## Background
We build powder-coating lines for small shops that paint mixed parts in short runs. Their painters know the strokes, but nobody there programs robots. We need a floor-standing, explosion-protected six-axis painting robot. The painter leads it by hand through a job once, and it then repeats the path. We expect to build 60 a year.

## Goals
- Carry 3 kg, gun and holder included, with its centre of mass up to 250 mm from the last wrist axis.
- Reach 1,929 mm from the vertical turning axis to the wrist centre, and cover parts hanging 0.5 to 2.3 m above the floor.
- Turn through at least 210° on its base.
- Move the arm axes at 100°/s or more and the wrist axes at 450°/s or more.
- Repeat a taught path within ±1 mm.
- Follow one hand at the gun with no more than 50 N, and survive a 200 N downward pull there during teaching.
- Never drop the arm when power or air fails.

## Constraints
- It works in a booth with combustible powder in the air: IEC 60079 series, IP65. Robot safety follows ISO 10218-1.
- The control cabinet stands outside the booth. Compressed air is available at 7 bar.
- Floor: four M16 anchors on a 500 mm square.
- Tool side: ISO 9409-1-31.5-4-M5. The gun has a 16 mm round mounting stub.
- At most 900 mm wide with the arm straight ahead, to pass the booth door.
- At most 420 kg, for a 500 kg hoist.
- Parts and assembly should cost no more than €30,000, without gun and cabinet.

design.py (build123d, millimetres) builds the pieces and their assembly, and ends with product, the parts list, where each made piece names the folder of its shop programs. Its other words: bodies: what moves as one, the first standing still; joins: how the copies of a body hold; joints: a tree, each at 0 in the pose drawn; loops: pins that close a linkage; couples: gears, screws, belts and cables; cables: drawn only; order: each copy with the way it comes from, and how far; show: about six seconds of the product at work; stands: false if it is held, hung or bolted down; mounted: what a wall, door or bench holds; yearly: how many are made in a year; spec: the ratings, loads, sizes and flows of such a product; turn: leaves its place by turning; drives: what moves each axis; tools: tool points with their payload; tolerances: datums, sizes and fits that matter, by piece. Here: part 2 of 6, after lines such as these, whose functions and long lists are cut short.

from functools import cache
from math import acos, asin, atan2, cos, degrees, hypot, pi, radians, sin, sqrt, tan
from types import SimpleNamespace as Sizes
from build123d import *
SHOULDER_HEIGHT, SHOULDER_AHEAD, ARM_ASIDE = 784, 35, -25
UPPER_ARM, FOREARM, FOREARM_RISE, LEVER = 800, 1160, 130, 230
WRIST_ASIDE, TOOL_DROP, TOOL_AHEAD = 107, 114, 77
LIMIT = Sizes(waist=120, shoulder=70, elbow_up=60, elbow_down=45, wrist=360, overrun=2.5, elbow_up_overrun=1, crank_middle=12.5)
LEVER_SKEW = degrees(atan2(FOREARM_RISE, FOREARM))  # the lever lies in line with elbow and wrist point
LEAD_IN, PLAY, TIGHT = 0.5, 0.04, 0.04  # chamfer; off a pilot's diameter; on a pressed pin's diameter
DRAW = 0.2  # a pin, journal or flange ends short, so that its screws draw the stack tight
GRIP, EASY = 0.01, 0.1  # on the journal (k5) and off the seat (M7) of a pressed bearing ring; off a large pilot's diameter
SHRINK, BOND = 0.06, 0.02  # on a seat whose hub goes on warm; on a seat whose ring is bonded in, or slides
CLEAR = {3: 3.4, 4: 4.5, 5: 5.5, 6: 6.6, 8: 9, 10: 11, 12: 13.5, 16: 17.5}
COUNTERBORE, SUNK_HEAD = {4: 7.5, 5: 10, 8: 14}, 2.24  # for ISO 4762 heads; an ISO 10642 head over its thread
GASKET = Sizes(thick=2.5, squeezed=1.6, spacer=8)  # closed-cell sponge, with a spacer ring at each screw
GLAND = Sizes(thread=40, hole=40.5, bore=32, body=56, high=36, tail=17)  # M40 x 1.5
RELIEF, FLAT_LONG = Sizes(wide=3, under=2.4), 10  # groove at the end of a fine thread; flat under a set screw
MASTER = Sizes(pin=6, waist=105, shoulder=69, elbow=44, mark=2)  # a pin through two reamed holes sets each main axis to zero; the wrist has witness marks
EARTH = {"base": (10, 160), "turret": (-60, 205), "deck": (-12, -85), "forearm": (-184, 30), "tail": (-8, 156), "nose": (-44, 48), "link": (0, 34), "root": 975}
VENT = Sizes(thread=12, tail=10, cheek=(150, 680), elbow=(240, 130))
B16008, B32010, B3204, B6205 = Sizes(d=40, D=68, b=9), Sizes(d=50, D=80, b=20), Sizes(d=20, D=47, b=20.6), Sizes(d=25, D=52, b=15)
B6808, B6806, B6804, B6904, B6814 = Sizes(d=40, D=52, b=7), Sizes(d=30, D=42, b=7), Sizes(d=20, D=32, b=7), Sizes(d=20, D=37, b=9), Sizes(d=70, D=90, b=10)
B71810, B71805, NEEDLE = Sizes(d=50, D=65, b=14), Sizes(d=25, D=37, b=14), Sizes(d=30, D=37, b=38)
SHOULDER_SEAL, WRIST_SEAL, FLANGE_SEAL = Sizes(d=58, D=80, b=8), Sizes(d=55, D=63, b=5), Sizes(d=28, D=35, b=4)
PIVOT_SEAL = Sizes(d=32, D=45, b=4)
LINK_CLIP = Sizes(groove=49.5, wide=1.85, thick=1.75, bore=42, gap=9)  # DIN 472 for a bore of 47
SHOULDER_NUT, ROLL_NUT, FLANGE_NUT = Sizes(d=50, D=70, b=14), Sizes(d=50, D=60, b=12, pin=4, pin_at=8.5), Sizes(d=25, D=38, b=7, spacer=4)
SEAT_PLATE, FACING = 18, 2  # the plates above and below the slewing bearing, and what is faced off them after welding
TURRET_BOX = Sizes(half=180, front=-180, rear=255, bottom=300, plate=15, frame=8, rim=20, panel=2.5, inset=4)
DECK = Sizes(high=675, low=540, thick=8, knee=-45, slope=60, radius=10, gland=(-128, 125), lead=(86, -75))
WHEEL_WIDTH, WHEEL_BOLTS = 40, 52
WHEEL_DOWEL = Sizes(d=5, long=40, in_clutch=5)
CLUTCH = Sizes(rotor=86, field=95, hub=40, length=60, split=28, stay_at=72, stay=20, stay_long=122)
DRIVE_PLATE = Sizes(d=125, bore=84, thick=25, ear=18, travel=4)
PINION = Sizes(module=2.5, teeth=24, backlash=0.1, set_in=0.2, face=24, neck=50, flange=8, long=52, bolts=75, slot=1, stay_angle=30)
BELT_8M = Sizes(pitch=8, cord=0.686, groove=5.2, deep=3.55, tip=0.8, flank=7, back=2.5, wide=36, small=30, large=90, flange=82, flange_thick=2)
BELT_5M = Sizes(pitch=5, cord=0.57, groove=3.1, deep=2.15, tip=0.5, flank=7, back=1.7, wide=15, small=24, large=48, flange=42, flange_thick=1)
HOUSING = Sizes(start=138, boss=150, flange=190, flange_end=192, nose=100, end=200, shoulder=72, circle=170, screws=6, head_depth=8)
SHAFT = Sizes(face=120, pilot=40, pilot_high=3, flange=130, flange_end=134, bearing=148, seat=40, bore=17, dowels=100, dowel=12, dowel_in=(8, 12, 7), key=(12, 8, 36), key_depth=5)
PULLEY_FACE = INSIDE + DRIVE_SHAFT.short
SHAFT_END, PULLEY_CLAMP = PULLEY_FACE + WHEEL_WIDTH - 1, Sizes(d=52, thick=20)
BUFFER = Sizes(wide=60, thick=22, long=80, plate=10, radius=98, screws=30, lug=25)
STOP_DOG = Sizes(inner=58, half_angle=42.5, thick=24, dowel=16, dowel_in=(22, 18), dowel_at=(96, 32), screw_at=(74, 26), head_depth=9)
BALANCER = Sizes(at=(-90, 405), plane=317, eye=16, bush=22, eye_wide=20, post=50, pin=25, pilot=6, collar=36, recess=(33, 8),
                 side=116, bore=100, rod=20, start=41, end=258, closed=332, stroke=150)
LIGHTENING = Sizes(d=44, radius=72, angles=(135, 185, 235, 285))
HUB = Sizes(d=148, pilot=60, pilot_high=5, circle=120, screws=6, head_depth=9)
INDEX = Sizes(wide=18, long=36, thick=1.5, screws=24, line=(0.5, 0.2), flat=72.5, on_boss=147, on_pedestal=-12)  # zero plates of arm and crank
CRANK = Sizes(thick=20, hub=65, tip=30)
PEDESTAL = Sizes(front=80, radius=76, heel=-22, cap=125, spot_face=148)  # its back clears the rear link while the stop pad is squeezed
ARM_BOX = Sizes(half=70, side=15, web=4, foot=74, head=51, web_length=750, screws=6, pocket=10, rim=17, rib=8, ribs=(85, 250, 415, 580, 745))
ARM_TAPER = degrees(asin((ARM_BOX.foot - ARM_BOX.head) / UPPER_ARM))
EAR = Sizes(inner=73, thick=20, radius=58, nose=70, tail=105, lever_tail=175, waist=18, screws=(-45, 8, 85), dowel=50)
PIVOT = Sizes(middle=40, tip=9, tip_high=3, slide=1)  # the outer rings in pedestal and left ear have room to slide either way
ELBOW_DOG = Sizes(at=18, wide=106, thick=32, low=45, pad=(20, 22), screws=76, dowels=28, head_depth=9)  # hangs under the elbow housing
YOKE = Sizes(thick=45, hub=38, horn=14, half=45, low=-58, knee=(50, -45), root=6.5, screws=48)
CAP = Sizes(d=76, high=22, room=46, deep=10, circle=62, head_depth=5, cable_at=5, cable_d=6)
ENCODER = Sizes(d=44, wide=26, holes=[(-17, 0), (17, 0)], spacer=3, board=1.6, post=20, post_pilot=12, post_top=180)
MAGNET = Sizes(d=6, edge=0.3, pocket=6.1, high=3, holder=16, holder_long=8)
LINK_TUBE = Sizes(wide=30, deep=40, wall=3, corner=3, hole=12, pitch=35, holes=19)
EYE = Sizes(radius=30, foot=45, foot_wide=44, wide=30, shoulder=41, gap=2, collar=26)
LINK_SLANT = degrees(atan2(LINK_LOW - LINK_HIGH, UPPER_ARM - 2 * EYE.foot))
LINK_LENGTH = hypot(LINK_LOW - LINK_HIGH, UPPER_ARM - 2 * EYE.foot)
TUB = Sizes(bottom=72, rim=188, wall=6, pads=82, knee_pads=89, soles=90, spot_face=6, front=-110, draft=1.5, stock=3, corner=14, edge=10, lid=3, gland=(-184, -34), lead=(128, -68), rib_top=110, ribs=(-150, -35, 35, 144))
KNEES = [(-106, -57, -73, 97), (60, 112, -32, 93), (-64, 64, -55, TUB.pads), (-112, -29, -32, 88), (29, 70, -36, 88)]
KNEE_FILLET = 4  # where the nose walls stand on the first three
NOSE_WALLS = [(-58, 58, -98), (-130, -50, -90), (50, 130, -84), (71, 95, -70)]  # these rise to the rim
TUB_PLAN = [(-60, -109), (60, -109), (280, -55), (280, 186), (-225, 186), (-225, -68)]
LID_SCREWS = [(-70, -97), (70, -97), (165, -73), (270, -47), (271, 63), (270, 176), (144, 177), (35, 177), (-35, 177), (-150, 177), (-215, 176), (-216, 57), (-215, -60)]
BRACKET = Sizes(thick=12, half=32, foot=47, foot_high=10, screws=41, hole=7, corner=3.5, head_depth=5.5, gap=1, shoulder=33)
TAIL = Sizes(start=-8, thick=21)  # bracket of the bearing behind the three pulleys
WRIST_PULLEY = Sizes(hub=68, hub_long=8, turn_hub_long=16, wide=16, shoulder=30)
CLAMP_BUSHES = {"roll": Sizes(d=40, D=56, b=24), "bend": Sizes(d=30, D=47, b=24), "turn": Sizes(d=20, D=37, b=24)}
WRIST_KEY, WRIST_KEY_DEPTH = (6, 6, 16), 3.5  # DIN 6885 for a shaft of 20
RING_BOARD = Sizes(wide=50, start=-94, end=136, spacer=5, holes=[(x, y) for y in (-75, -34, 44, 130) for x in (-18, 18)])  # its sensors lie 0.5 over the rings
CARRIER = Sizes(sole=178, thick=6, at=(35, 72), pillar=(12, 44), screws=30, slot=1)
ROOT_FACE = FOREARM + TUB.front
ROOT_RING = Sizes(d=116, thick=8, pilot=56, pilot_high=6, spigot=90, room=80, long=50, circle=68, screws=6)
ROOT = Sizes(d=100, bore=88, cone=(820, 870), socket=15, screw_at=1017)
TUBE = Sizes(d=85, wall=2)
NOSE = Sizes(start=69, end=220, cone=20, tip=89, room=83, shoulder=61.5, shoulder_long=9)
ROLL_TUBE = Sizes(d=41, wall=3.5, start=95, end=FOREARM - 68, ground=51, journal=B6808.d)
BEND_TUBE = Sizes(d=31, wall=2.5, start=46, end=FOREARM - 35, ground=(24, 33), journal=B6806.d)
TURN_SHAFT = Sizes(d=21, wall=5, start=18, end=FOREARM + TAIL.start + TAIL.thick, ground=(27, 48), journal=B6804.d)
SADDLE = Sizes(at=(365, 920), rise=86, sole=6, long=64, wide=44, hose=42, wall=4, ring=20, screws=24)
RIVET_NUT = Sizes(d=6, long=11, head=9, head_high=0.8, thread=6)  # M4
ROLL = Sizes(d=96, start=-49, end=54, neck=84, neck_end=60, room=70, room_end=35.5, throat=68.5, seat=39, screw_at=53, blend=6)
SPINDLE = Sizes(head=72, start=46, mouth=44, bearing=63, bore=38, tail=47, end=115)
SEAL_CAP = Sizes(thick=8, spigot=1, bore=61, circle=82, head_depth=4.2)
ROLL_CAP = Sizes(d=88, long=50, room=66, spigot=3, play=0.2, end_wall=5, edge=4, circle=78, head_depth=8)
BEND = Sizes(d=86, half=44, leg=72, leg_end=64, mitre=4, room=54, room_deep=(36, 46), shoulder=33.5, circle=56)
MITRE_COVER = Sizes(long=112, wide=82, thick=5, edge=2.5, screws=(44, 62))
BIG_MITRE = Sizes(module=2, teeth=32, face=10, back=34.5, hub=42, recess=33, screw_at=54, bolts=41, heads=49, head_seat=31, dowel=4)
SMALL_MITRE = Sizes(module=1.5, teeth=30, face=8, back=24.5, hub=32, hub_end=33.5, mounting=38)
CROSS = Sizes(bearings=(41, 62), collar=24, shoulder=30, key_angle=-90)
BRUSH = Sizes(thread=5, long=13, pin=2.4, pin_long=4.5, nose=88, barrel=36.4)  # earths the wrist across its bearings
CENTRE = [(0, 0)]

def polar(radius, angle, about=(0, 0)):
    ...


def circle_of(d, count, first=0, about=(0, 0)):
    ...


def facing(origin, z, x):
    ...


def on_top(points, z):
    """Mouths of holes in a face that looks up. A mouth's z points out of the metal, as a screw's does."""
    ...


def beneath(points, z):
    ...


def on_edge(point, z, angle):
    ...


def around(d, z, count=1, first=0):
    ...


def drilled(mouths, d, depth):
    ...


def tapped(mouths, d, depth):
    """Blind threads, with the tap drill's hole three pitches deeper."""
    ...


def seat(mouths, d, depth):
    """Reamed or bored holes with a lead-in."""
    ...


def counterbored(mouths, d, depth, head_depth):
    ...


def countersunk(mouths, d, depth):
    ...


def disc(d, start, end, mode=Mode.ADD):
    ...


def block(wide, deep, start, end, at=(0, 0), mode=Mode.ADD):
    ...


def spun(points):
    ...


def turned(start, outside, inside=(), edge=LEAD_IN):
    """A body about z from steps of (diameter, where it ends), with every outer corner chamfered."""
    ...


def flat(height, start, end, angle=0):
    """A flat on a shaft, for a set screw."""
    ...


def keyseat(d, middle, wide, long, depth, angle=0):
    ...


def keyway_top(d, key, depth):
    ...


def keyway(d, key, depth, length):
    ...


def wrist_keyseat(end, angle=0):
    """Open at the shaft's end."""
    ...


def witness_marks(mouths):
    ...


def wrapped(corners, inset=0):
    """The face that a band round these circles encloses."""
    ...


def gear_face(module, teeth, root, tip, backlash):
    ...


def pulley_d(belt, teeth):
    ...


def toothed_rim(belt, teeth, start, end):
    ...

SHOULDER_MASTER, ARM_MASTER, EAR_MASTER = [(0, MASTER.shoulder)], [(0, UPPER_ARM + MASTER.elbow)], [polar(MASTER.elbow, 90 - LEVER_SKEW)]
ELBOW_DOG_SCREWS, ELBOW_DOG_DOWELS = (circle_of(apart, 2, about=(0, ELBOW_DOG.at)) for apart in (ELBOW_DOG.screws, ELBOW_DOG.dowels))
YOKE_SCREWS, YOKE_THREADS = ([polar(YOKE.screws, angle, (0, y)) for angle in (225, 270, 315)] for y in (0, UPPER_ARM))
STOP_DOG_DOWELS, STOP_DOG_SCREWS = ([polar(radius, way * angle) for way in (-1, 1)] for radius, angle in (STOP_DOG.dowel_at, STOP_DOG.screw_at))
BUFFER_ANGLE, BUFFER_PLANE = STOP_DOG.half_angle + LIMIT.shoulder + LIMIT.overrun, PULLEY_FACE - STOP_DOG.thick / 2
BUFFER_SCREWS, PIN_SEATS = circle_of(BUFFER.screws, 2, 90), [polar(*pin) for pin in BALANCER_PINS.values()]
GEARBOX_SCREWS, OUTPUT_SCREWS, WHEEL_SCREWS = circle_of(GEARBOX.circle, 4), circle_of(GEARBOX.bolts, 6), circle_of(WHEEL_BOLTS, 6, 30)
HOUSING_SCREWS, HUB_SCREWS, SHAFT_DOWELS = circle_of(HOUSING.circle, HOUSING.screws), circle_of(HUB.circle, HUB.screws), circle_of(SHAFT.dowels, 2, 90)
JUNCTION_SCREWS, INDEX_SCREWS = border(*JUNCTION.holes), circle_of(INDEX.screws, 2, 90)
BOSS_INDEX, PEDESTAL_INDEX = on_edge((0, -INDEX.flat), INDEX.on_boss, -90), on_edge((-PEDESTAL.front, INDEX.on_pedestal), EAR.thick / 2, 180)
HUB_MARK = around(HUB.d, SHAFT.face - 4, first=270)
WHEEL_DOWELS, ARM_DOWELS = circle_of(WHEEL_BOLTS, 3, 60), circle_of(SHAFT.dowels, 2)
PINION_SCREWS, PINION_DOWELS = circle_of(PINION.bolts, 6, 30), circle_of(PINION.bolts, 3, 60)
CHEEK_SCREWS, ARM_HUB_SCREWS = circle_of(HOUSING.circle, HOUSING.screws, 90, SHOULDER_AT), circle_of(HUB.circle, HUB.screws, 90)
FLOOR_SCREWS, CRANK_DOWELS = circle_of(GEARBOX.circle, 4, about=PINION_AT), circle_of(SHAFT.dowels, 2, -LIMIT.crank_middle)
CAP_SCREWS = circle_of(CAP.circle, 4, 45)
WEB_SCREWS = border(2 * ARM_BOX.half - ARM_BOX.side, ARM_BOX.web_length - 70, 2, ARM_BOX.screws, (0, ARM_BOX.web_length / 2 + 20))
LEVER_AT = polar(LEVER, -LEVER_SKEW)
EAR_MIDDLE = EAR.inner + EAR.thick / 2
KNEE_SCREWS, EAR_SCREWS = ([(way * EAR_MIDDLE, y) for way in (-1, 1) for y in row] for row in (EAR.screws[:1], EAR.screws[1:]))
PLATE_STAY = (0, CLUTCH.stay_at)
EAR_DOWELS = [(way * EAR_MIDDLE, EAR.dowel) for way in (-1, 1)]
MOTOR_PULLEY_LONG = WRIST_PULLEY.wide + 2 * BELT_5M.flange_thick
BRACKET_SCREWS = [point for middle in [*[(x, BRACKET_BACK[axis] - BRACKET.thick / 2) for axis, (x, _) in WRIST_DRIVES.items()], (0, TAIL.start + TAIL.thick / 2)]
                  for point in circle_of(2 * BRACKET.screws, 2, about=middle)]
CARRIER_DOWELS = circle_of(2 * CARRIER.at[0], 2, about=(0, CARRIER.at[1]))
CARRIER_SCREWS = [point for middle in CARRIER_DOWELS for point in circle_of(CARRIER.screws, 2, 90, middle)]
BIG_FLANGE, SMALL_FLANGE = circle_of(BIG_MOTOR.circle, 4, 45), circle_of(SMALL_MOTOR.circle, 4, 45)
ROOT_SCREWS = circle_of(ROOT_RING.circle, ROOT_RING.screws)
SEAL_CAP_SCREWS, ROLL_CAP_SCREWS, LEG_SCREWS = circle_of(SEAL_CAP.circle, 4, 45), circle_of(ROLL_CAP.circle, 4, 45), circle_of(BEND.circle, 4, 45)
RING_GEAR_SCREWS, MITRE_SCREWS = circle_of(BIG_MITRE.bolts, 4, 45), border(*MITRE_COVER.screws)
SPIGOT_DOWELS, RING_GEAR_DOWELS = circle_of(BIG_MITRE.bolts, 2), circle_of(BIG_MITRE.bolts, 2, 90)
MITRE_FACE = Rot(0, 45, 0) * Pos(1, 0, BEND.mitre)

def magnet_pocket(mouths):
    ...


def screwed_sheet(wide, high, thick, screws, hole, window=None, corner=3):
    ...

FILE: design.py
def make_waist_pinion():
    """Solid under its hardened teeth; the clutch is screwed to a flange beyond the gear shaper's run-out, and centred by its dowels in three radial slots."""
    p, radius = PINION, PINION.module * PINION.teeth / 2
    with BuildPart() as pinion:
        extrude(gear_face(p.module, p.teeth, radius - 1.25 * p.module, radius + p.module, p.backlash), p.face, dir=(0, 0, 1))
        disc(p.neck, p.face, p.long - p.flange)
        turned(p.long - p.flange, [(CLUTCH.rotor, p.long)])
        seat(beneath(CENTRE, 0), NEEDLE.D - GRIP, p.long)
        with BuildSketch(Plane.XY.offset(p.long)):
            for middle in PINION_DOWELS:
                SlotCenterPoint(middle, Vector(middle) * (1 + p.slot / p.bolts), WHEEL_DOWEL.d)
        extrude(amount=-p.flange, mode=Mode.SUBTRACT)
        drilled(on_top(PINION_SCREWS, p.long), CLEAR[5], p.flange)
    return pinion.part


def make_small_pulley():
    """Its dowel holes run through, and guide the reamer into the pilot holes of its clutch, with which it stays; the flange then shuts the dowels in."""
    with BuildPart() as pulley:
        toothed_rim(BELT_8M, BELT_8M.small, BELT_8M.flange_thick, WHEEL_WIDTH)
        seat(on_top(CENTRE, WHEEL_WIDTH), NEEDLE.D - GRIP, WHEEL_WIDTH)
        drilled(on_top(WHEEL_DOWELS, WHEEL_WIDTH), WHEEL_DOWEL.d, WHEEL_WIDTH)
        drilled(on_top(WHEEL_SCREWS, WHEEL_WIDTH), CLEAR[5], WHEEL_WIDTH)
    return pulley.part


def make_pulley_flange():
    """Guides the belt on one side of the small pulley, as the clutch does on the other."""
    with BuildPart() as flange:
        disc(BELT_8M.flange, 0, BELT_8M.flange_thick)
        drilled(beneath(CENTRE, 0), NEEDLE.D - 1, BELT_8M.flange_thick)
        drilled(beneath(WHEEL_SCREWS, 0), CLEAR[5], BELT_8M.flange_thick)
    return flange.part


def make_large_pulley():
    with BuildPart() as pulley:
        toothed_rim(BELT_8M, BELT_8M.large, 0, WHEEL_WIDTH)
        seat(beneath(CENTRE, 0), SHAFT.seat, WHEEL_WIDTH)
        block(2 * keyway_top(SHAFT.seat, SHAFT.key, SHAFT.key_depth), SHAFT.key[0], 0, WHEEL_WIDTH, mode=Mode.SUBTRACT)
        drilled(beneath(PIN_SEATS, 0), *BALANCER.recess)
        seat(beneath(PIN_SEATS, BALANCER.recess[1]), BALANCER.pin, WHEEL_WIDTH)
        drilled(beneath([polar(LIGHTENING.radius, angle) for angle in LIGHTENING.angles], 0), LIGHTENING.d, WHEEL_WIDTH)
        seat(beneath(STOP_DOG_DOWELS, 0), STOP_DOG.dowel, STOP_DOG.dowel_in[0] + 0.5)
        tapped(beneath(STOP_DOG_SCREWS, 0), 8, 22)
    return pulley.part


def make_stop_dog():
    """A sector on the large pulley's inner face; each flank meets a buffer squarely, and two dowels take the blow."""
    dog, outer = STOP_DOG, BUFFER.radius + BUFFER.wide / 2
    with BuildPart() as sector:
        with BuildSketch() as outline:
            Circle(outer)
            Circle(dog.inner, mode=Mode.SUBTRACT)
            Polygon((0, 0), *[polar(2 * outer, way * dog.half_angle) for way in (-1, 1)], align=None, mode=Mode.INTERSECT)
            fillet(outline.vertices(), 2)
        extrude(amount=dog.thick)
        seat(on_top(STOP_DOG_DOWELS, dog.thick), dog.dowel, dog.dowel_in[1] + 0.5)
        counterbored(beneath(STOP_DOG_SCREWS, 0), 8, dog.thick, dog.head_depth)
    return sector.part


def make_stop_lug():
    """Stands on the cheek, which lies toward -x, and backs a buffer."""
    below, above = BUFFER_PLANE - TURRET_BOX.half, BUFFER.thick / 2 - 1
    with BuildPart() as lug:
        block(below + above, BUFFER.wide, 0, BUFFER.lug, ((above - below) / 2, 0))
        drilled(on_top(BUFFER_SCREWS, BUFFER.lug), CLEAR[6], BUFFER.lug)
    return lug.part


def make_drive_plate():
    """The nut plate of a gearmotor, outside the cheek. It holds the drive shaft's bearing, and its ear carries the clutch stay."""
    with BuildPart() as plate:
        extrude(wrapped([(0, 0, DRIVE_PLATE.d / 2), (*PLATE_STAY, DRIVE_PLATE.ear)]), DRIVE_PLATE.thick, dir=(0, 0, 1))
        drilled(beneath(CENTRE, 0), DRIVE_PLATE.bore, DRIVE_PLATE.thick)
        seat(on_top(CENTRE, DRIVE_PLATE.thick), B6814.D - GRIP, B6814.b)
        tapped(beneath(GEARBOX_SCREWS, 0), 6, 15)
        countersunk(beneath([PLATE_STAY], 0), 8, DRIVE_PLATE.thick)
    return plate.part


def make_clutch_stay():
    """Keeps a clutch's coil from turning."""
    with BuildPart() as post:
        turned(0, [(CLUTCH.stay, CLUTCH.stay_long)], edge=1)
        tapped(beneath(CENTRE, 0), 8, 18)
    return post.part


# ================================================================ shoulder
def make_bearing_housing():
    h = HOUSING
    with BuildPart() as housing:
        turned(h.start, [(h.boss - EASY, TURRET_BOX.half), (h.flange, h.flange_end), (h.nose, h.end)],
               [(B32010.D - GRIP, SHAFT.bearing + B32010.b), (h.shoulder, h.end - B32010.b), (B32010.D - GRIP, h.end)])
        counterbored(on_top(HOUSING_SCREWS, h.flange_end), 8, h.flange_end - TURRET_BOX.half, h.head_depth)  # the stop dog sweeps over the heads
        flat(INDEX.flat, h.start, h.start + INDEX.wide + 1, -90)
        tapped(within(BOSS_INDEX, on_top(INDEX_SCREWS, 0)), 4, 8)
    return housing.part


def make_index_plate():
    wide, deep = INDEX.line
    with BuildPart() as plate:
        screwed_sheet(INDEX.wide, INDEX.long, INDEX.thick, INDEX_SCREWS, CLEAR[4], corner=2)
        block(INDEX.wide, wide, INDEX.thick - deep, INDEX.thick, mode=Mode.SUBTRACT)
    return plate.part


def make_shoulder_shaft():
    """The pulley is shrunk on and clamped by the draw bolt, which together hold 950 N m; the keys clock it."""
    s, end = SHAFT, SHAFT_END
    with BuildPart() as shaft:  # M50 x 1.5 between the outer bearing and the pulley
        turned(s.face - s.pilot_high, [(s.pilot - PLAY, s.face), (s.flange, s.flange_end), (SHOULDER_SEAL.d, s.bearing), (B32010.d + GRIP, HOUSING.end - RELIEF.wide),
                                       (B32010.d - RELIEF.under, HOUSING.end), (B32010.d, PULLEY_FACE), (s.seat + SHRINK, end)], [(s.bore, end)])
        seat(beneath(SHAFT_DOWELS, s.face), s.dowel, s.dowel_in[0])
        for angle in (0, 180):
            keyseat(s.seat, end, s.key[0], 2 * s.key[2], s.key_depth, angle)
    return shaft.part


def make_pulley_clamp():
    with BuildPart() as clamp:
        turned(0, [(PULLEY_CLAMP.d, PULLEY_CLAMP.thick)], edge=1)
        drilled(beneath(CENTRE, 0), SHAFT.bore, PULLEY_CLAMP.thick)
    return clamp.part


def shaft_socket(dowels, depth):
    """Pilot, dowel holes and draw-bolt thread for a shoulder shaft."""
    seat(on_top(CENTRE, SHAFT.face), SHAFT.pilot, SHAFT.pilot_high + 0.5)
    seat(on_top(dowels, SHAFT.face), SHAFT.dowel, depth)
    drilled(on_top(CENTRE, SHAFT.face), 16, SHAFT.face)


def make_arm_hub():
    arm_face = ARM_BOX.half - ARM_ASIDE
    with BuildPart() as hub:
        turned(arm_face - HUB.pilot_high, [(HUB.pilot - EASY, arm_face), (HUB.d, SHAFT.face)], edge=1)
        shaft_socket(SHAFT_DOWELS, SHAFT.face - arm_face)  # the dowels run on into the arm
        counterbored(on_top(HUB_SCREWS, SHAFT.face), 8, SHAFT.face - arm_face, HUB.head_depth)
        witness_marks(HUB_MARK)
    return hub.part


def make_crank():
    with BuildPart() as crank:
        with BuildSketch(Plane.XY.offset(SHAFT.face - CRANK.thick)):
            add(wrapped([(0, 0, CRANK.hub), (LEVER, 0, CRANK.tip)]))
        extrude(amount=CRANK.thick)
        shaft_socket(CRANK_DOWELS, SHAFT.dowel_in[1] + 0.5)
        seat(on_top([(LEVER, 0)], SHAFT.face), B3204.d, CRANK.thick)
    return crank.part


def pivot_seat(mouths, slide=0):
    """Seats for a shaft seal and a 6205, and the threads for its cap. mouths: places points on the outer face."""
    deep = B6205.b + slide
    seat(mouths(CENTRE), B6205.D, deep)
    seat([mouth * Pos(0, 0, -deep) for mouth in mouths(CENTRE)], PIVOT_SEAL.D, EAR.thick - deep)
    tapped(mouths(CAP_SCREWS), 4, 10)


def make_pedestal():
    """Welded to the deck, and then spot-faced and bored in line with the cheeks."""
    p, sole, thick = PEDESTAL, DECK.high - SHOULDER_HEIGHT, EAR.thick + FACING
    with BuildPart() as pedestal:
        extrude(wrapped([(0, 0, p.radius), (p.radius - p.front, 0, p.radius), (-p.front, sole, 0), (p.heel, sole, 0)]), thick, dir=(0, 0, 1))
        disc(p.spot_face, EAR.thick, thick, Mode.SUBTRACT)
        pivot_seat(lambda points: on_top(points, EAR.thick), PIVOT.slide)
        seat(on_top(SHOULDER_MASTER, EAR.thick), MASTER.pin, EAR.thick)
        tapped(within(PEDESTAL_INDEX, on_top(INDEX_SCREWS, 0)), 4, 8)
    return pedestal.part


CAP_RECESS = (B6205.D + 2 * EASY, PIVOT.slide)


def bearing_cap(d, *recess):
    """Shuts a bearing's seat, and houses an encoder board."""
    with BuildPart() as cap:
        turned(0, [(d, CAP.high)], [*recess, (CAP.room, CAP.deep), (0, CAP.high)], edge=1)
        counterbored(on_top(CAP_SCREWS, CAP.high), 4, CAP.high, CAP.head_depth)
        tapped(beneath(ENCODER.holes, CAP.deep), 3, 7)
        drilled(around(d, CAP.cable_at, first=90), CAP.cable_d, d / 2)
    return cap.part


def make_pedestal_cap():
    return bearing_cap(PEDESTAL.cap, CAP_RECESS)


def make_elbow_cap():
    return bearing_cap(CAP.d)


def make_blind_cap():
    """The shim in its recess is picked once the ears are dowelled, and leaves the elbow 0.05 of end play."""
    with BuildPart() as cap:
        turned(0, [(CAP.d, CAP.high)], [CAP_RECESS, (CAP.room, CAP.high - 4), (0, CAP.high)], edge=1)
        counterbored(on_top(CAP_SCREWS, CAP.high), 4, CAP.high, CAP.head_depth)
    return cap.part


EYE_START, EYE_END = BALANCER.plane - BALANCER.eye_wide / 2 - 0.1, BALANCER.plane + BALANCER.eye_wide / 2 + 0.1


def make_balancer_post():
    start = TURRET_BOX.half - BALANCER.pilot
    with BuildPart() as post:
        turned(start, [(BALANCER.pin - PLAY, TURRET_BOX.half), (BALANCER.post, EYE_START), (BALANCER.eye - PLAY, EYE_END)])
        tapped(beneath(CENTRE, start), 16, 38)
        tapped(on_top(CENTRE, EYE_END), 8, 16)
    return post.part


def make_balancer_pin():
    start = PULLEY_FACE + BALANCER.recess[1] + DRAW
    with BuildPart() as pin:
        turned(start, [(BALANCER.pin + TIGHT, PULLEY_FACE + WHEEL_WIDTH), (BALANCER.collar, EYE_START), (BALANCER.eye - PLAY, EYE_END)])
        tapped(beneath(CENTRE, start), 8, 16)
        tapped(on_top(CENTRE, EYE_END), 8, 16)
    return pin.part


# ================================================================ upper arm and rear link
def web_place(way):
    """The inner face of the front (-1) or rear (1) web, in the upper arm."""
    normal = (0, way * cos(radians(ARM_TAPER)), sin(radians(ARM_TAPER)))
    return facing(Vector(normal) * ARM_BOX.foot, normal, (-way, 0, 0))


ARM_EDGE_MOUTHS = [on_edge((p.Y, p.Z), ARM_BOX.side / 2, 90 - way * (90 - ARM_TAPER))
                   for way in (-1, 1) for p in [(web_place(way) * Pos(x, y)).position for x, y in WEB_SCREWS if x > 0]]


def arm_side():
    """Ribbed on its inner face, which looks up."""
    ends = [(0, 0, ARM_BOX.foot), (0, UPPER_ARM, ARM_BOX.head)]
    extrude(wrapped(ends), ARM_BOX.side, dir=(0, 0, 1))
    with BuildSketch(Plane.XY.offset(ARM_BOX.side)) as pockets:
        for low, high in zip(ARM_BOX.ribs, ARM_BOX.ribs[1:]):
            with Locations((0, (low + high) / 2)):
                Rectangle(2 * ARM_BOX.foot, high - low - ARM_BOX.rib)
        add(wrapped(ends, ARM_BOX.rim), mode=Mode.INTERSECT)
        fillet(pockets.vertices(), 12)
    extrude(pockets.sketch, ARM_BOX.pocket, dir=(0, 0, -1), mode=Mode.SUBTRACT)
    seat(on_top([(0, UPPER_ARM)], ARM_BOX.side), B6205.d, ARM_BOX.side)
    tapped(ARM_EDGE_MOUTHS, 5, 10)
    drilled(beneath(YOKE_THREADS, 0), 8, ARM_BOX.side)


def make_left_arm_side():
    with BuildPart() as side:
        arm_side()
        seat(on_top(CENTRE, ARM_BOX.side), HUB.pilot, ARM_BOX.side)
        drilled(beneath(ARM_HUB_SCREWS, 0), 8, ARM_BOX.side)
        seat(beneath(ARM_DOWELS, 0), SHAFT.dowel, SHAFT.dowel_in[2] + 0.5)
        seat(beneath(ARM_MASTER, 0), MASTER.pin, ARM_BOX.side)
    return side.part


def make_right_arm_side():
    with BuildPart() as side:
        arm_side()
        seat(on_top(CENTRE, ARM_BOX.side), B6205.d, ARM_BOX.side)
        seat(beneath(SHOULDER_MASTER, 0), MASTER.pin, ARM_BOX.side)
    return side.part


def make_arm_web():
    with BuildPart() as web:
        block(2 * ARM_BOX.half, ARM_BOX.web_length, 0, ARM_BOX.web, (0, ARM_BOX.web_length / 2))
        drilled(beneath(WEB_SCREWS, 0), CLEAR[5], ARM_BOX.web)
    return web.part


ARM_INNER, EAR_OUTER = ARM_BOX.half - ARM_BOX.side, EAR.inner + EAR.thick
PIVOT_END = [(B6205.d + TIGHT, ARM_BOX.half), (B6205.d + GRIP, EAR_OUTER)]  # from inside the arm outward: press seat and bearing journal
TRUNNION_HEAD = beneath(CENTRE, ARM_INNER - 5)


def make_trunnion():
    with BuildPart() as pin:
        turned(TRUNNION_HEAD[0].position.Z, [(PIVOT.middle, ARM_INNER), *PIVOT_END])
        drilled(on_top(CENTRE, EAR_OUTER), MAGNET.holder, MAGNET.holder_long)
        tapped(TRUNNION_HEAD, 5, 11)
    return pin.part


def make_elbow_shaft():
    with BuildPart() as shaft:
        turned(-EAR_OUTER, [(B6205.d + GRIP, -ARM_BOX.half), (B6205.d + TIGHT, -ARM_INNER), (PIVOT.middle, ARM_INNER), *PIVOT_END])
        drilled(on_top(CENTRE, EAR_OUTER), MAGNET.holder, MAGNET.holder_long)
    return shaft.part


def make_magnet_holder():
    """Of aluminium: it keeps the encoder's magnet clear of the steel shaft, which would short its field."""
    with BuildPart() as holder:
        turned(-MAGNET.holder_long, [(MAGNET.holder - PLAY, 0), (PIVOT.tip, PIVOT.tip_high)])
        magnet_pocket(on_top(CENTRE, PIVOT.tip_high))
    return holder.part


def make_stop_yoke():
    """Sits on the elbow shaft inside the arm. The dog's pads meet its horns just beyond the controller's limits."""
    y, dog = YOKE, ELBOW_DOG

    def horn(way, angle):
        face, top = dog.at + way * (dog.thick / 2 + dog.pad[0]), dog.low + dog.pad[1]
        return [Vector(point).rotate(Axis.Z, angle) for point in ((0, y.hub), (face, y.hub), (face, top), (face + way * y.horn, top))]

    front, rear = horn(-1, LEVER_SKEW + LIMIT.elbow_down + LIMIT.overrun), horn(1, LEVER_SKEW - LIMIT.elbow_up - LIMIT.elbow_up_overrun)
    with BuildPart() as yoke:
        with BuildSketch() as outline:
            with BuildLine():
                Polyline(*front, (-y.half, y.low), (y.half, y.low), y.knee, (rear[1].X + y.horn, y.knee[1]), *rear[::-1])
                RadiusArc(rear[0], front[0], -y.hub)
            make_face()
            fillet([outline.vertices().sort_by_distance(Vector(corner))[0] for corner in (front[1], rear[1], y.knee)], y.root)
        extrude(amount=y.thick)
        seat(on_top(CENTRE, y.thick), PIVOT.middle + PLAY, y.thick)
        drilled(on_top(YOKE_SCREWS, y.thick), CLEAR[8], y.thick)
    return yoke.part


def make_pivot_spacer():
    """Bonded on its journal, which seals its bore; the shaft seal's lip runs on it."""
    with BuildPart() as spacer:
        turned(ARM_BOX.half, [(PIVOT_SEAL.d, EAR_OUTER - B6205.b)], [(B6205.d + GRIP + 2 * BOND, EAR_OUTER - B6205.b)])
    return spacer.part


LINK_HOLES = [on_edge((LINK_TUBE.wide / 2, 0), (k - (LINK_TUBE.holes - 1) / 2) * LINK_TUBE.pitch, 0) for k in range(LINK_TUBE.holes)]


def make_link_tube():
    t = LINK_TUBE
    with BuildPart() as tube:
        with BuildSketch():
            RectangleRounded(t.wide, t.deep, t.corner)
            Rectangle(t.wide - 2 * t.wall, t.deep - 2 * t.wall, mode=Mode.SUBTRACT)
        extrude(amount=LINK_LENGTH / 2 + t.wide, both=True)
        for way, keep in ((1, Keep.BOTTOM), (-1, Keep.TOP)):
            split(bisect_by=Plane(Pos(0, 0, way * LINK_LENGTH / 2) * Rot(0, LINK_SLANT, 0)), keep=keep)
        drilled(LINK_HOLES, t.hole, t.wide)
    return tube.part


EYE_EARTH = beneath([EARTH["link"]], -EYE.wide / 2)


def make_link_eye():
    """The bearing lies between a shoulder and a circlip, in an N7 seat that is bored after welding."""
    with BuildPart() as eye:
        extrude(wrapped([(0, 0, EYE.radius), (EYE.foot_wide / 2, EYE.foot, 0), (-EYE.foot_wide / 2, EYE.foot, 0)]), EYE.wide / 2, both=True)
        drilled(on_top(CENTRE, EYE.wide / 2), EYE.shoulder, EYE.wide)
        seat(on_top(CENTRE, EYE.wide / 2), B3204.D - 2 * GRIP, (EYE.wide + B3204.b) / 2)
        disc(LINK_CLIP.groove, B3204.b / 2, B3204.b / 2 + LINK_CLIP.wide, Mode.SUBTRACT)
        tapped(EYE_EARTH, 5, 11)
    return eye.part


def make_link_pin():
    plate = -EYE.wide / 2 - EYE.gap
    start, end = plate - CRANK.thick + DRAW, B3204.b / 2 - DRAW
    with BuildPart() as pin:
        turned(start, [(B3204.d + 2 * GRIP, plate), (EYE.collar, -B3204.b / 2), (B3204.d + GRIP, end)])
        tapped(beneath(CENTRE, start) + on_top(CENTRE, end), 8, 16)
    return pin.part


# ================================================================ elbow
EAR_EDGE_SCREWS = [on_edge((y, TUB.bottom), EAR.thick / 2, 90) for y in EAR.screws]
EAR_EDGE_DOWEL = [on_edge((EAR.dowel, TUB.bottom), EAR.thick / 2, 90)]


def ear(outline, mouths, slide=0):
    extrude(outline, EAR.thick, dir=(0, 0, 1))
    pivot_seat(mouths, slide)
    tapped(EAR_EDGE_SCREWS, 8, 20)
    drilled(EAR_EDGE_DOWEL, 8, 14)


def make_left_ear():
    with BuildPart() as plate:
        ear(wrapped([(0, 0, EAR.radius), (EAR.tail, TUB.bottom, 0), (-EAR.nose, TUB.bottom, 0)]), lambda points: beneath(points, 0), PIVOT.slide)
        seat(beneath(EAR_MASTER, 0), MASTER.pin, EAR.thick)
    return plate.part


def make_right_ear():
    """Runs on under the housing as the lever for the rear link."""
    with BuildSketch() as outline:
        add(wrapped([(0, 0, EAR.radius), (EAR.radius, TUB.bottom, 0), (-EAR.nose, TUB.bottom, 0)]))
        Polygon((0, EAR.waist), (EAR.lever_tail, EAR.waist), (EAR.lever_tail, TUB.bottom), (0, TUB.bottom), align=None)
        add(wrapped([(*LEVER_AT, CRANK.tip), (EAR.lever_tail, TUB.bottom, 0), (EAR.radius, TUB.bottom, 0)]))
        fillet([v for v in outline.vertices() if abs(v.Y - EAR.waist) < 0.01], 14)
    with BuildPart() as plate:
        ear(outline.sketch, lambda points: on_top(points, EAR.thick))
        seat(on_top([LEVER_AT], EAR.thick), B3204.d, EAR.thick)
    return plate.part


def make_elbow_dog():
    dog = ELBOW_DOG
    with BuildPart() as bar:
        block(dog.wide, dog.thick, dog.low, TUB.bottom, (0, dog.at))
        counterbored(beneath(ELBOW_DOG_SCREWS, dog.low), 8, TUB.bottom - dog.low, dog.head_depth)
        seat(on_top(ELBOW_DOG_DOWELS, TUB.bottom), 8, 14)
    return bar.part


def tub_plan(inset):
    with BuildSketch(mode=Mode.PRIVATE) as plan:
        Polygon(*TUB_PLAN, align=None)
        if inset:
            offset(amount=-inset, kind=Kind.INTERSECTION)
        fillet(plan.vertices(), max(TUB.corner - inset, 4))
    return plan.sketch


def drafted(outline, start, end):
    """A cast form between two heights; outline gives its plan, drawn in by the draft that has run from the rim."""
    with BuildPart(mode=Mode.PRIVATE) as form:
        for z in (start, end):
            with BuildSketch(Plane.XY.offset(z)):
                add(outline((TUB.rim - z) * tan(radians(TUB.draft))))
        loft(ruled=True)
    return form.part


def oblong(x, y, wide, deep, corner):
    with BuildSketch(mode=Mode.PRIVATE) as face, Locations((x, y)):
        RectangleRounded(wide, deep, corner)
    return face.sketch


# Places, diameter and finished height of the bosses on the floor
TUB_BOSSES = [(EAR_SCREWS + EAR_DOWELS + ELBOW_DOG_DOWELS, 20, TUB.pads), ([TUB.gland], 56, TUB.pads), ([EARTH["forearm"], EARTH["tail"]], 18, TUB.pads),
              ([VENT.elbow], 20, TUB.pads), (KNEE_SCREWS, 16, TUB.knee_pads), (BRACKET_SCREWS + ELBOW_DOG_SCREWS, 18, TUB.soles)]
TUB_NOSE = facing((0, TUB.front, FOREARM_RISE), (0, -1, 0), (1, 0, 0))


CAST_HEIGHTS = (TUB.bottom - TUB.stock, TUB.rim + TUB.stock)


def cast_boss(d, high, foot=2.5):
    """Stands on z = 0, with draft and a fillet at its foot."""
    side = d / 2 + (high - foot) * tan(radians(TUB.draft))
    with BuildPart(mode=Mode.PRIVATE) as boss:
        with BuildSketch(Plane.XZ):
            with BuildLine():
                Polyline((side, foot), (d / 2, high), (0, high), (0, -1), (side + foot - 0.5, -1), (side + foot - 0.5, 0))
                RadiusArc((side + foot - 0.5, 0), (side, foot), foot + 0.5)
            make_face()
        revolve(axis=Axis.Z)
    return boss.part


def elbow_core():
    """The room in the housing as cast, between its ribs and bosses."""
    (low, high), floor = CAST_HEIGHTS, TUB.bottom + TUB.wall
    with BuildPart() as room:
        add(drafted(lambda run: tub_plan(TUB.wall + run), floor, high + 1))
        for x in TUB.ribs:
            add(drafted(lambda run: oblong(x, 120, 1 + 2 * run, 130 + 2 * run, run), low, TUB.rib_top), mode=Mode.SUBTRACT)
        for left, right, rear, top in KNEES + [(*wall, high + 2) for wall in NOSE_WALLS]:
            add(drafted(lambda run: oblong((left + right) / 2, TUB.front, right - left + 2 * run, 2 * (rear - TUB.front + run), 5 + run), low, top), mode=Mode.SUBTRACT)
        for *_, top in KNEES[:3]:
            fillet([edge for edge in room.edges().filter_by_position(Axis.Z, top - 0.01, top + 0.01).filter_by(Plane.XY) if not edge.is_interior], KNEE_FILLET)
        add(drafted(lambda run: oblong(0, ELBOW_DOG.at, 2 * (EAR_MIDDLE + run), ELBOW_DOG.thick + 2 * run, 5 + run), low, TUB.pads), mode=Mode.SUBTRACT)
        for point in CARRIER_DOWELS:
            add(drafted(lambda run: oblong(*point, *(size + 2 * run for size in CARRIER.pillar), 4 + run), low, CARRIER.sole + TUB.stock), mode=Mode.SUBTRACT)
        fillet(room.edges().group_by(Axis.Z)[0], 3)
        for points, d, top in [(LID_SCREWS, 15, high + 2), *[(points, d, top + TUB.stock) for points, d, top in TUB_BOSSES]]:
            boss = cast_boss(d, top - floor)
            with Locations(*on_top(points, floor)):
                add(boss, mode=Mode.SUBTRACT)
    return room.part


def elbow_form():
    """The outside as cast, parted at the rim, with stock on rim, underside and nose."""
    with BuildPart() as form:
        add(drafted(tub_plan, *CAST_HEIGHTS))
        fillet(form.edges().group_by(Axis.Z)[0], TUB.edge)
        add(drafted(lambda run: oblong(0, TUB.front + 4.5, ROOT_RING.d + 6 - 2 * run, 20 - 2 * run, 5 - run), *CAST_HEIGHTS))
    return form.part


def make_elbow_housing():
    """Cast, and heat treated to T6."""
    form, core = elbow_form(), elbow_core()
    with BuildPart() as housing:
        add(form)
        add(core, mode=Mode.SUBTRACT)
        split(bisect_by=Plane.XY.offset(TUB.bottom))
        split(bisect_by=Plane.XY.offset(TUB.rim), keep=Keep.BOTTOM)
        split(bisect_by=Plane(TUB_NOSE), keep=Keep.BOTTOM)
        for points, d, top in TUB_BOSSES:
            drilled(beneath(points, top), d + 1, TUB.spot_face)
        for points, d in ((KNEE_SCREWS + EAR_SCREWS, CLEAR[8]), ([EARTH["forearm"], EARTH["tail"]], 5), (ELBOW_DOG_SCREWS, 8),
                          ([TUB.gland], GLAND.hole), ([TUB.lead], CAP.cable_d), ([VENT.elbow], VENT.thread)):
            drilled(beneath(points, TUB.bottom), d, TUB.soles - TUB.bottom)
        for point in CARRIER_DOWELS:
            block(*(size + 2 for size in CARRIER.pillar), CARRIER.sole, TUB.rim, point, Mode.SUBTRACT)
        tapped(on_top(BRACKET_SCREWS, TUB.soles), 5, 11)
        tapped(on_top(CARRIER_SCREWS, CARRIER.sole), 5, 12)
        drilled(on_top(CARRIER_DOWELS, CARRIER.sole), 5, 5.5)
        seat(beneath(EAR_DOWELS + ELBOW_DOG_DOWELS, TUB.bottom), 8, TUB.pads - TUB.bottom)
        drilled([TUB_NOSE * Pos(*EARTH["nose"])], 5, 16)
        tapped(on_top(LID_SCREWS, TUB.rim), 4, 10)
        seat([TUB_NOSE], ROOT_RING.pilot, 16)
        drilled([TUB_NOSE * mouth for mouth in on_top(ROOT_SCREWS, 0)], 6, 16)
    return housing.part


def make_elbow_lid():
    with BuildPart() as lid:
        extrude(tub_plan(0), TUB.lid, dir=(0, 0, 1))
        drilled(beneath(LID_SCREWS, 0), CLEAR[4], TUB.lid)
    return lid.part


def make_elbow_gasket():
    with BuildPart() as gasket:
        with BuildSketch():
            add(tub_plan(0))
            add(tub_plan(18), mode=Mode.SUBTRACT)
        extrude(amount=GASKET.thick)
        drilled(beneath(LID_SCREWS, 0), GASKET.spacer, GASKET.thick)
    return gasket.part


BRACKET_SOLE = TUB.soles - FOREARM_RISE


def bracket_mouths(thick):
    return [on_edge((way * BRACKET.screws, BRACKET_SOLE + BRACKET.foot_high), thick / 2, 90) for way in (-1, 1)]

def bracket(thick):
    """Its wide holes let it slide, to tension a belt or to line up with the shafts."""
    b, sole = BRACKET, BRACKET_SOLE
    with BuildSketch() as outline:
        half = [(b.foot, sole), (b.foot, sole + b.foot_high), (b.half, sole + b.foot_high), (b.half, b.half)]
        Polygon(*half, *[(-x, y) for x, y in half[::-1]], align=None)
        fillet([v for v in outline.vertices() if abs(v.X) < b.half + 1], b.corner)
    extrude(outline.sketch, thick)
    drilled(bracket_mouths(thick), b.hole, b.foot_high)


def make_motor_bracket():
    """Holds the bearing beside the motor pulley; clutch, gearbox and motor hang on its back."""
    with BuildPart() as part:
        bracket(BRACKET.thick)
        drilled(beneath(CENTRE, 0), BRACKET.shoulder, BRACKET.thick)
        seat(on_top(CENTRE, BRACKET.thick), B6904.D - GRIP, B6904.b)
        counterbored(on_top(SMALL_FLANGE, BRACKET.thick), 5, BRACKET.thick, BRACKET.head_depth)
    return part.part


def make_tail_bracket():
    """Its bearing takes the pull of the bend and turn belts, and slides in the bore as the forearm warms."""
    with BuildPart() as part:
        bracket(TAIL.thick)
        seat(on_top(CENTRE, TAIL.thick), B3204.D + BOND, TAIL.thick)
    return part.part


def make_board_carrier():
    """A round hole locates it on one dowel, and a slot clocks it on the other."""
    b, (wide, deep) = RING_BOARD, CARRIER.pillar
    with BuildPart() as carrier:
        with BuildSketch() as outline:
            with Locations((0, (b.start + b.end) / 2)):
                Rectangle(b.wide, b.end - b.start)
            with Locations((0, CARRIER.at[1])):
                Rectangle(2 * (CARRIER.at[0] + wide), deep + 4)
            fillet(outline.vertices(), 3)
        extrude(amount=CARRIER.thick)
        drilled(beneath(b.holes, 0), 3, CARRIER.thick)
        drilled(beneath(CARRIER_SCREWS, 0), CLEAR[5], CARRIER.thick)
        seat(beneath(CARRIER_DOWELS[:1], 0), 5, CARRIER.thick)
        with BuildSketch(), Locations(CARRIER_DOWELS[1]):
            SlotCenterToCenter(CARRIER.slot, 5)
        extrude(amount=CARRIER.thick, mode=Mode.SUBTRACT)
    return carrier.part


MOTOR_PULLEY_MOUTH = around(pulley_d(BELT_5M, BELT_5M.small), MOTOR_PULLEY_LONG / 2, first=90)


def make_motor_pulley():
    with BuildPart() as pulley:
        toothed_rim(BELT_5M, BELT_5M.small, BELT_5M.flange_thick, BELT_5M.flange_thick + WRIST_PULLEY.wide)
        disc(WRIST_PULLEY.shoulder - EASY, 0, MOTOR_PULLEY_LONG)
        seat(beneath(CENTRE, 0), B6904.d - 2 * GRIP, MOTOR_PULLEY_LONG)
        keyway(B6904.d, WRIST_KEY, WRIST_KEY_DEPTH, MOTOR_PULLEY_LONG)
        drilled(MOTOR_PULLEY_MOUTH, 4, B6904.d / 2)
    return pulley.part


def make_motor_pulley_flange():
    with BuildPart() as flange:
        disc(BELT_5M.flange, 0, BELT_5M.flange_thick)
        drilled(beneath(CENTRE, 0), WRIST_PULLEY.shoulder, BELT_5M.flange_thick)
    return flange.part


def wrist_pulley(axis, hub_long=WRIST_PULLEY.hub_long):
    """A keyless bush clamps it to its tube, and its hub carries the encoder's ring"""
    toothed_rim(BELT_5M, BELT_5M.large, hub_long, hub_long + WRIST_PULLEY.wide)
    disc(WRIST_PULLEY.hub - 2 * PLAY, 0, hub_long)
    seat(beneath(CENTRE, 0), CLAMP_BUSHES[axis].D, hub_long + WRIST_PULLEY.wide)


def make_roll_pulley():
    with BuildPart() as pulley:
        wrist_pulley("roll")
    return pulley.part


def make_bend_pulley():
    with BuildPart() as pulley:
        wrist_pulley("bend")
    return pulley.part


TURN_PULLEY_MOUTH = on_top(CENTRE, WRIST_PULLEY.turn_hub_long + WRIST_PULLEY.wide)


def make_turn_pulley():
    """It stands hub to the rear, and carries the bearing of the bend tube's end."""
    with BuildPart() as pulley:
        wrist_pulley("turn", WRIST_PULLEY.turn_hub_long)
        seat(TURN_PULLEY_MOUTH, B6806.D - GRIP, B6806.b)
    return pulley.part


# ================================================================ forearm
ROOT_END = ROOT_FACE - ROOT_RING.thick
TUBE_BORE = TUBE.d - 2 * TUBE.wall
PLUG, PLUG_BORE, NOSE_SOCKET = TUBE_BORE - 0.4, TUBE_BORE - 2 * TUBE.wall, TUBE.d + 0.4  # spigot and socket line the tube up for welding
ROOT_EARTH, NOSE_BRUSH = around(ROOT.d, EARTH["root"], first=230), around(ROLL.d, BRUSH.nose, first=180)


def root_mouths(d):
    return around(d, ROOT.screw_at, ROOT_RING.screws, 30)


def make_root_ring():
    r, end = ROOT_RING, ROOT_FACE + ROOT_RING.pilot_high
    with BuildPart() as ring:
        turned(ROOT_END - r.long, [(r.spigot - PLAY, ROOT_END), (r.d, ROOT_FACE), (r.pilot - PLAY, end)],
               [(r.room, ROOT_END), (B6808.D - GRIP, ROOT_END + B6808.b), (B6808.D - 4, end)])
        drilled(on_top(ROOT_SCREWS, ROOT_FACE), CLEAR[6], r.thick)
        drilled(root_mouths(r.spigot), 5, 8)
    return ring.part


def make_forearm_root():
    """Its end face and its seat for the root ring are cut in the welded forearm, in line with the nose's."""
    start, (neck, belly) = ROOT.cone[0] - ROOT.socket, ROOT.cone
    with BuildPart() as root:
        spun([(PLUG_BORE / 2, start), (PLUG / 2 - 1, start), (PLUG / 2, start + 1), (PLUG / 2, neck), (TUBE.d / 2, neck), (ROOT.d / 2, belly), (ROOT.d / 2, ROOT_END),
              (ROOT.bore / 2, ROOT_END), (ROOT.bore / 2, belly + 10), (PLUG_BORE / 2, belly - 10)])
        seat(on_top(CENTRE, ROOT_END), ROOT_RING.spigot, ROOT_RING.long + 1)
        countersunk(root_mouths(ROOT.d), 5, 8)  # the screws' cones lock the forearm on the ring's spigot without play
        drilled(saddle_mouths(1), RIVET_NUT.d, 8)
        drilled(ROOT_EARTH, 5, 8)
    return root.part


def saddle_mouths(k):
    return [on_edge((0, -(TUBE.d, ROOT.d)[k] / 2), SADDLE.at[k] + way * SADDLE.screws, -90) for way in (-1, 1)]


def make_forearm_tube():
    with BuildPart() as tube:
        turned(NOSE.end - ROOT.socket, [(TUBE.d, ROOT.cone[0])], [(TUBE_BORE, ROOT.cone[0])], edge=0)
        drilled(saddle_mouths(0), RIVET_NUT.d, 8)
    return tube.part


def make_forearm_nose():
    floor, step, mouth = NOSE.start + SEAL_CAP.spigot + B71810.b, NOSE.end - ROOT.socket, B71810.D / 2
    with BuildPart() as nose:
        spun([(mouth + LEAD_IN, NOSE.start), (ROLL.d / 2 - 1, NOSE.start), (ROLL.d / 2, NOSE.start + 1), (ROLL.d / 2, NOSE.end - NOSE.cone), (NOSE.tip / 2, NOSE.end),
              (NOSE_SOCKET / 2, NOSE.end), (NOSE_SOCKET / 2, step), (NOSE.room / 2, step), (NOSE.room / 2, floor + NOSE.shoulder_long),
              (NOSE.shoulder / 2, floor + NOSE.shoulder_long), (NOSE.shoulder / 2, floor), (mouth, floor), (mouth, NOSE.start + LEAD_IN)])
        tapped(beneath(SEAL_CAP_SCREWS, NOSE.start), 4, 10)
        drilled(NOSE_BRUSH, BRUSH.thread, ROLL.d / 4)
    return nose.part


def make_roll_tube():
    t = ROLL_TUBE
    with BuildPart() as tube:
        turned(t.start, [(t.d, t.end - t.ground), (t.journal + GRIP, t.end)], [(t.d - 2 * t.wall, t.end)], edge=0)
    return tube.part


def drive_tube(t):
    """A steel tube with a ground journal at each end."""
    turned(t.start, [(t.journal + GRIP, t.start + t.ground[0]), (t.d, t.end - t.ground[1]), (t.journal + GRIP, t.end)], [(t.d - 2 * t.wall, t.end)], edge=0)


def gear_screw_mouths(d):
    return around(d, BIG_MITRE.screw_at, 2)


def make_bend_tube():
    with BuildPart() as tube:
        drive_tube(BEND_TUBE)
        drilled(gear_screw_mouths(BEND_TUBE.d), 4, 2 * BEND_TUBE.wall)
    return tube.part


def make_turn_shaft():
    with BuildPart() as shaft:
        drive_tube(TURN_SHAFT)
        wrist_keyseat(TURN_SHAFT.start)
    return shaft.part


def hose_saddle(d):
    """Stands on the forearm, which runs along x; the sleeve of the gun's hoses passes through its ring."""
    s = SADDLE
    with BuildPart() as saddle:
        with BuildSketch(Plane.XZ):
            half = [(s.long / 2, -6), (s.long / 2, 8), (s.ring / 2, s.rise - s.hose / 2), (s.ring / 2, s.rise + s.hose)]
            Polygon(*half, *[(-x, z) for x, z in half[::-1]], align=None)
        extrude(amount=s.hose, both=True)
        with BuildSketch(Plane.YZ):
            add(wrapped([(0, s.rise, s.hose / 2 + s.wall), (-s.wide / 2, -6, 0), (s.wide / 2, -6, 0)]))
            with Locations((0, s.rise)):
                Circle(s.hose / 2 + 1, mode=Mode.SUBTRACT)
            with Locations((0, -d / 2)):
                Circle(d / 2, mode=Mode.SUBTRACT)
        extrude(amount=s.long, both=True, mode=Mode.INTERSECT)
        counterbored(on_top(circle_of(2 * s.screws, 2), s.rise), 4, s.rise + 2, s.rise - s.sole)
        for end in circle_of(s.long, 2):  # each screw's pocket is open toward its end
            block(s.long - 2 * s.screws, COUNTERBORE[4], s.sole, s.rise, end, Mode.SUBTRACT)
        drilled(on_top(circle_of(2 * s.screws, 2), RIVET_NUT.head_high), RIVET_NUT.head + 1, 3)
    return saddle.part


def make_front_saddle():
    return hose_saddle(TUBE.d)


def make_rear_saddle():
    return hose_saddle(ROOT.d)


# ================================================================ wrist
ROLL_BEARING = NOSE.start + SEAL_CAP.spigot


def neck_mouths(d):
    return around(d, ROLL.screw_at, 4, 45)


def make_roll_spindle():
    """Welded to the roll tube; the shaft is straightened, and then its seats at both ends are ground in line."""
    s, nut = SPINDLE, ROLL_BEARING + B71810.b
    with BuildPart() as spindle:  # M50 x 1.5 behind the bearings
        turned(s.start, [(s.head - PLAY, ROLL.neck_end), (WRIST_SEAL.d, ROLL_BEARING), (B71810.d, nut - RELIEF.wide), (B71810.d - RELIEF.under, nut),
                         (B71810.d, nut + ROLL_NUT.b + 1), (s.tail, s.end)],
               [(s.mouth, s.bearing), (B6806.D + BOND, s.bearing + B6806.b), (s.bore, ROLL_TUBE.start), (ROLL_TUBE.d + PLAY, s.end)])
        tapped(neck_mouths(s.head), 5, 8)
    return spindle.part


ROLL_NUT_MOUTHS = around(ROLL_NUT.D, ROLL_NUT.pin_at, 4)


def make_roll_nut():
    """Slim enough to pass the nose's shoulder; a pin spanner turns it, and the earthing brush runs on its rim."""
    n = ROLL_NUT
    with BuildPart() as nut:  # M50 x 1.5
        turned(0, [(n.d + 4.5, 1), (n.D, n.b)], edge=0.3)
        drilled(beneath(CENTRE, 0), n.d, n.b)
        drilled(ROLL_NUT_MOUTHS, n.pin, 3)
    return nut.part


def tee(d, start, end, branch, reach):
    """A barrel along x with a branch along +y, blended together."""
    with BuildPart(mode=Mode.PRIVATE) as body:
        with BuildSketch(Plane((start, 0, 0), x_dir=(0, -1, 0), z_dir=(1, 0, 0))):
            Circle(d / 2)
        extrude(amount=end - start)
        with BuildSketch(Plane.ZX):
            Circle(branch / 2)
        extrude(amount=reach)
        fillet([edge for edge in body.edges() if edge.geom_type not in (GeomType.LINE, GeomType.CIRCLE)], ROLL.blend)
    return body.part


ALONG_X, AGAINST_X = facing((0, 0, 0), (1, 0, 0), (0, 1, 0)), facing((0, 0, 0), (-1, 0, 0), (0, 0, -1))
ALONG_Y, AGAINST_Z = facing((0, 0, 0), (0, 1, 0), (1, 0, 0)), facing((0, 0, 0), (0, 0, -1), (-1, 0, 0))


def within(frame, places):
    return [frame * place for place in places]


BARREL_BRUSH, NECK_MARK = within(ALONG_X, around(ROLL.d, BRUSH.barrel, first=270)), within(ALONG_Y, around(ROLL.neck, ROLL.neck_end - 3, first=270))


def roll_body():
    return tee(ROLL.d, ROLL.start, ROLL.end, ROLL.neck, ROLL.neck_end)


def make_roll_housing():
    with BuildPart() as housing:
        add(roll_body())
        seat(within(AGAINST_X, on_top(CENTRE, -ROLL.start)), ROLL.room, ROLL.room_end - ROLL.start)
        tapped(within(AGAINST_X, on_top(ROLL_CAP_SCREWS, -ROLL.start)), 4, 10)
        drilled(within(ALONG_X, on_top(CENTRE, ROLL.end)), NOSE.shoulder, ROLL.end)
        seat(within(ALONG_X, on_top(CENTRE, ROLL.end)), B71810.D, ROLL.end - ROLL.seat)
        tapped(within(ALONG_X, on_top(SEAL_CAP_SCREWS, ROLL.end)), 4, 10)
        drilled(within(ALONG_Y, on_top(CENTRE, ROLL.neck_end)), ROLL.throat, ROLL.neck_end)
        seat(within(ALONG_Y, on_top(CENTRE, ROLL.neck_end)), SPINDLE.head, ROLL.neck_end - SPINDLE.start)
        countersunk(within(ALONG_Y, neck_mouths(ROLL.neck)), 5, 8)
        drilled(BARREL_BRUSH, BRUSH.thread, ROLL.d / 4)
        witness_marks(NECK_MARK)
    return housing.part


def seal_cap(d, bearing, seal, bore, screws):
    """Its spigot clamps a bearing pair's outer rings, its flange stands just off the housing at z = 0, and it carries the seal."""
    c = SEAL_CAP
    with BuildPart() as cap:
        turned(-c.spigot, [(bearing.D - PLAY, DRAW), (d, c.thick)], [(bore, c.thick - seal.b), (seal.D, c.thick)], edge=0.4)
        counterbored(on_top(screws, c.thick), 4, c.thick, c.head_depth)
        witness_marks(around(d, c.thick / 2, first=90))
    return cap.part


def make_seal_cap():
    return seal_cap(ROLL.d, B71810, WRIST_SEAL, SEAL_CAP.bore, SEAL_CAP_SCREWS)


def make_flange_cap():
    return seal_cap(BEND.leg, B71805, FLANGE_SEAL, BEND.shoulder - 0.5, LEG_SCREWS)


def make_roll_cap():
    """Closes the gear room, and weighs against the bend housing."""
    c, spigot = ROLL_CAP, (ROLL.room - ROLL_CAP.play) / 2
    with BuildPart() as cap:
        spun([(c.room / 2, -c.spigot), (spigot - LEAD_IN, -c.spigot), (spigot, LEAD_IN - c.spigot), (spigot, 0), (c.d / 2, 0),
              (c.d / 2, c.long), (0, c.long), (0, c.long - c.end_wall), (c.room / 2, c.long - c.end_wall)])
        fillet(cap.edges().filter_by(GeomType.CIRCLE).group_by(Axis.Z)[-1], c.edge)
        counterbored(on_top(ROLL_CAP_SCREWS, c.long), 4, c.long, c.head_depth)
    return cap.part


def bend_body():
    """A tee whose leg points down, with its outer corner cut off at 45 degrees."""
    with BuildPart(mode=Mode.PRIVATE) as body:
        add(tee(BEND.d, -BEND.half, BEND.half, BEND.leg, BEND.leg_end), rotation=(-90, 0, 0))
        split(bisect_by=Plane(MITRE_FACE), keep=Keep.BOTTOM)
    return body.part


SPIGOT_SHOULDER = WRIST_ASIDE - ROLL.seat - B71810.b
SPIGOT_END = SPIGOT_SHOULDER + B71810.b - DRAW
BEND_MARK = within(ALONG_X, around(BEND.d, 3 - BEND.half, first=90))


def make_bend_housing():
    with BuildPart() as housing:
        add(bend_body())
        with Locations(AGAINST_X):
            disc(WRIST_SEAL.d, BEND.half, SPIGOT_SHOULDER)
            disc(B71810.d, BEND.half, SPIGOT_END)
        chamfer(housing.edges().group_by(Axis.X)[0], LEAD_IN)
        for frame, deep in zip((AGAINST_X, AGAINST_Z), BEND.room_deep):
            drilled(within(frame, on_top(CENTRE, deep)), BEND.room, BEND.d)
        spigot, leg = within(AGAINST_X, on_top(CENTRE, SPIGOT_END)), within(AGAINST_Z, on_top(CENTRE, BEND.leg_end))
        drilled(spigot, CROSS.shoulder, SPIGOT_END)
        seat(spigot, B6804.D - GRIP, CROSS.bearings[1] + B6804.b - ROLL.seat - DRAW)
        tapped(within(AGAINST_X, on_top(RING_GEAR_SCREWS, SPIGOT_END)), 4, 13)
        drilled(within(AGAINST_X, on_top(SPIGOT_DOWELS, SPIGOT_END)), BIG_MITRE.dowel, 7)
        witness_marks(BEND_MARK)
        drilled(leg, BEND.shoulder, BEND.leg_end)
        seat(leg, B71805.D, SEAL_CAP.spigot + B71805.b)
        tapped(within(AGAINST_Z, on_top(LEG_SCREWS, BEND.leg_end)), 4, 10)
        tapped(within(MITRE_FACE, on_top(MITRE_SCREWS, 0)), 3, 7)
    return housing.part


def make_mitre_cover():
    c = MITRE_COVER
    with BuildPart() as cover:
        with BuildSketch():
            Ellipse(c.long / 2, c.wide / 2)
        extrude(amount=c.thick)
        chamfer(cover.edges().group_by(Axis.Z)[-1], c.edge)
        countersunk(on_top(MITRE_SCREWS, c.thick), 3, c.thick)
    return cover.part


def make_cross_shaft():
    (first, second), end = CROSS.bearings, WRIST_ASIDE - TURN_SHAFT.start
    with BuildPart() as shaft:
        turned(TURN_SHAFT.start, [(B6804.d + GRIP, first + B6804.b), (CROSS.collar, second), (B6804.d + GRIP, end)])
        wrist_keyseat(TURN_SHAFT.start, CROSS.key_angle)
        wrist_keyseat(end)
    return shaft.part


def spacer_ring(bearing, thick):
    """Bears on an inner ring only."""
    with BuildPart() as spacer:
        turned(0, [(bearing.d + 4, thick)], [(bearing.d + 0.2, thick)], edge=0.3)
    return spacer.part


def make_gear_spacer():
    return spacer_ring(B6804, CROSS.bearings[0] - SMALL_MITRE.mounting)


def make_flange_spacer():
    """Lifts the flange's nut into the gear room, where a socket reaches it."""
    return spacer_ring(B71805, FLANGE_NUT.spacer)
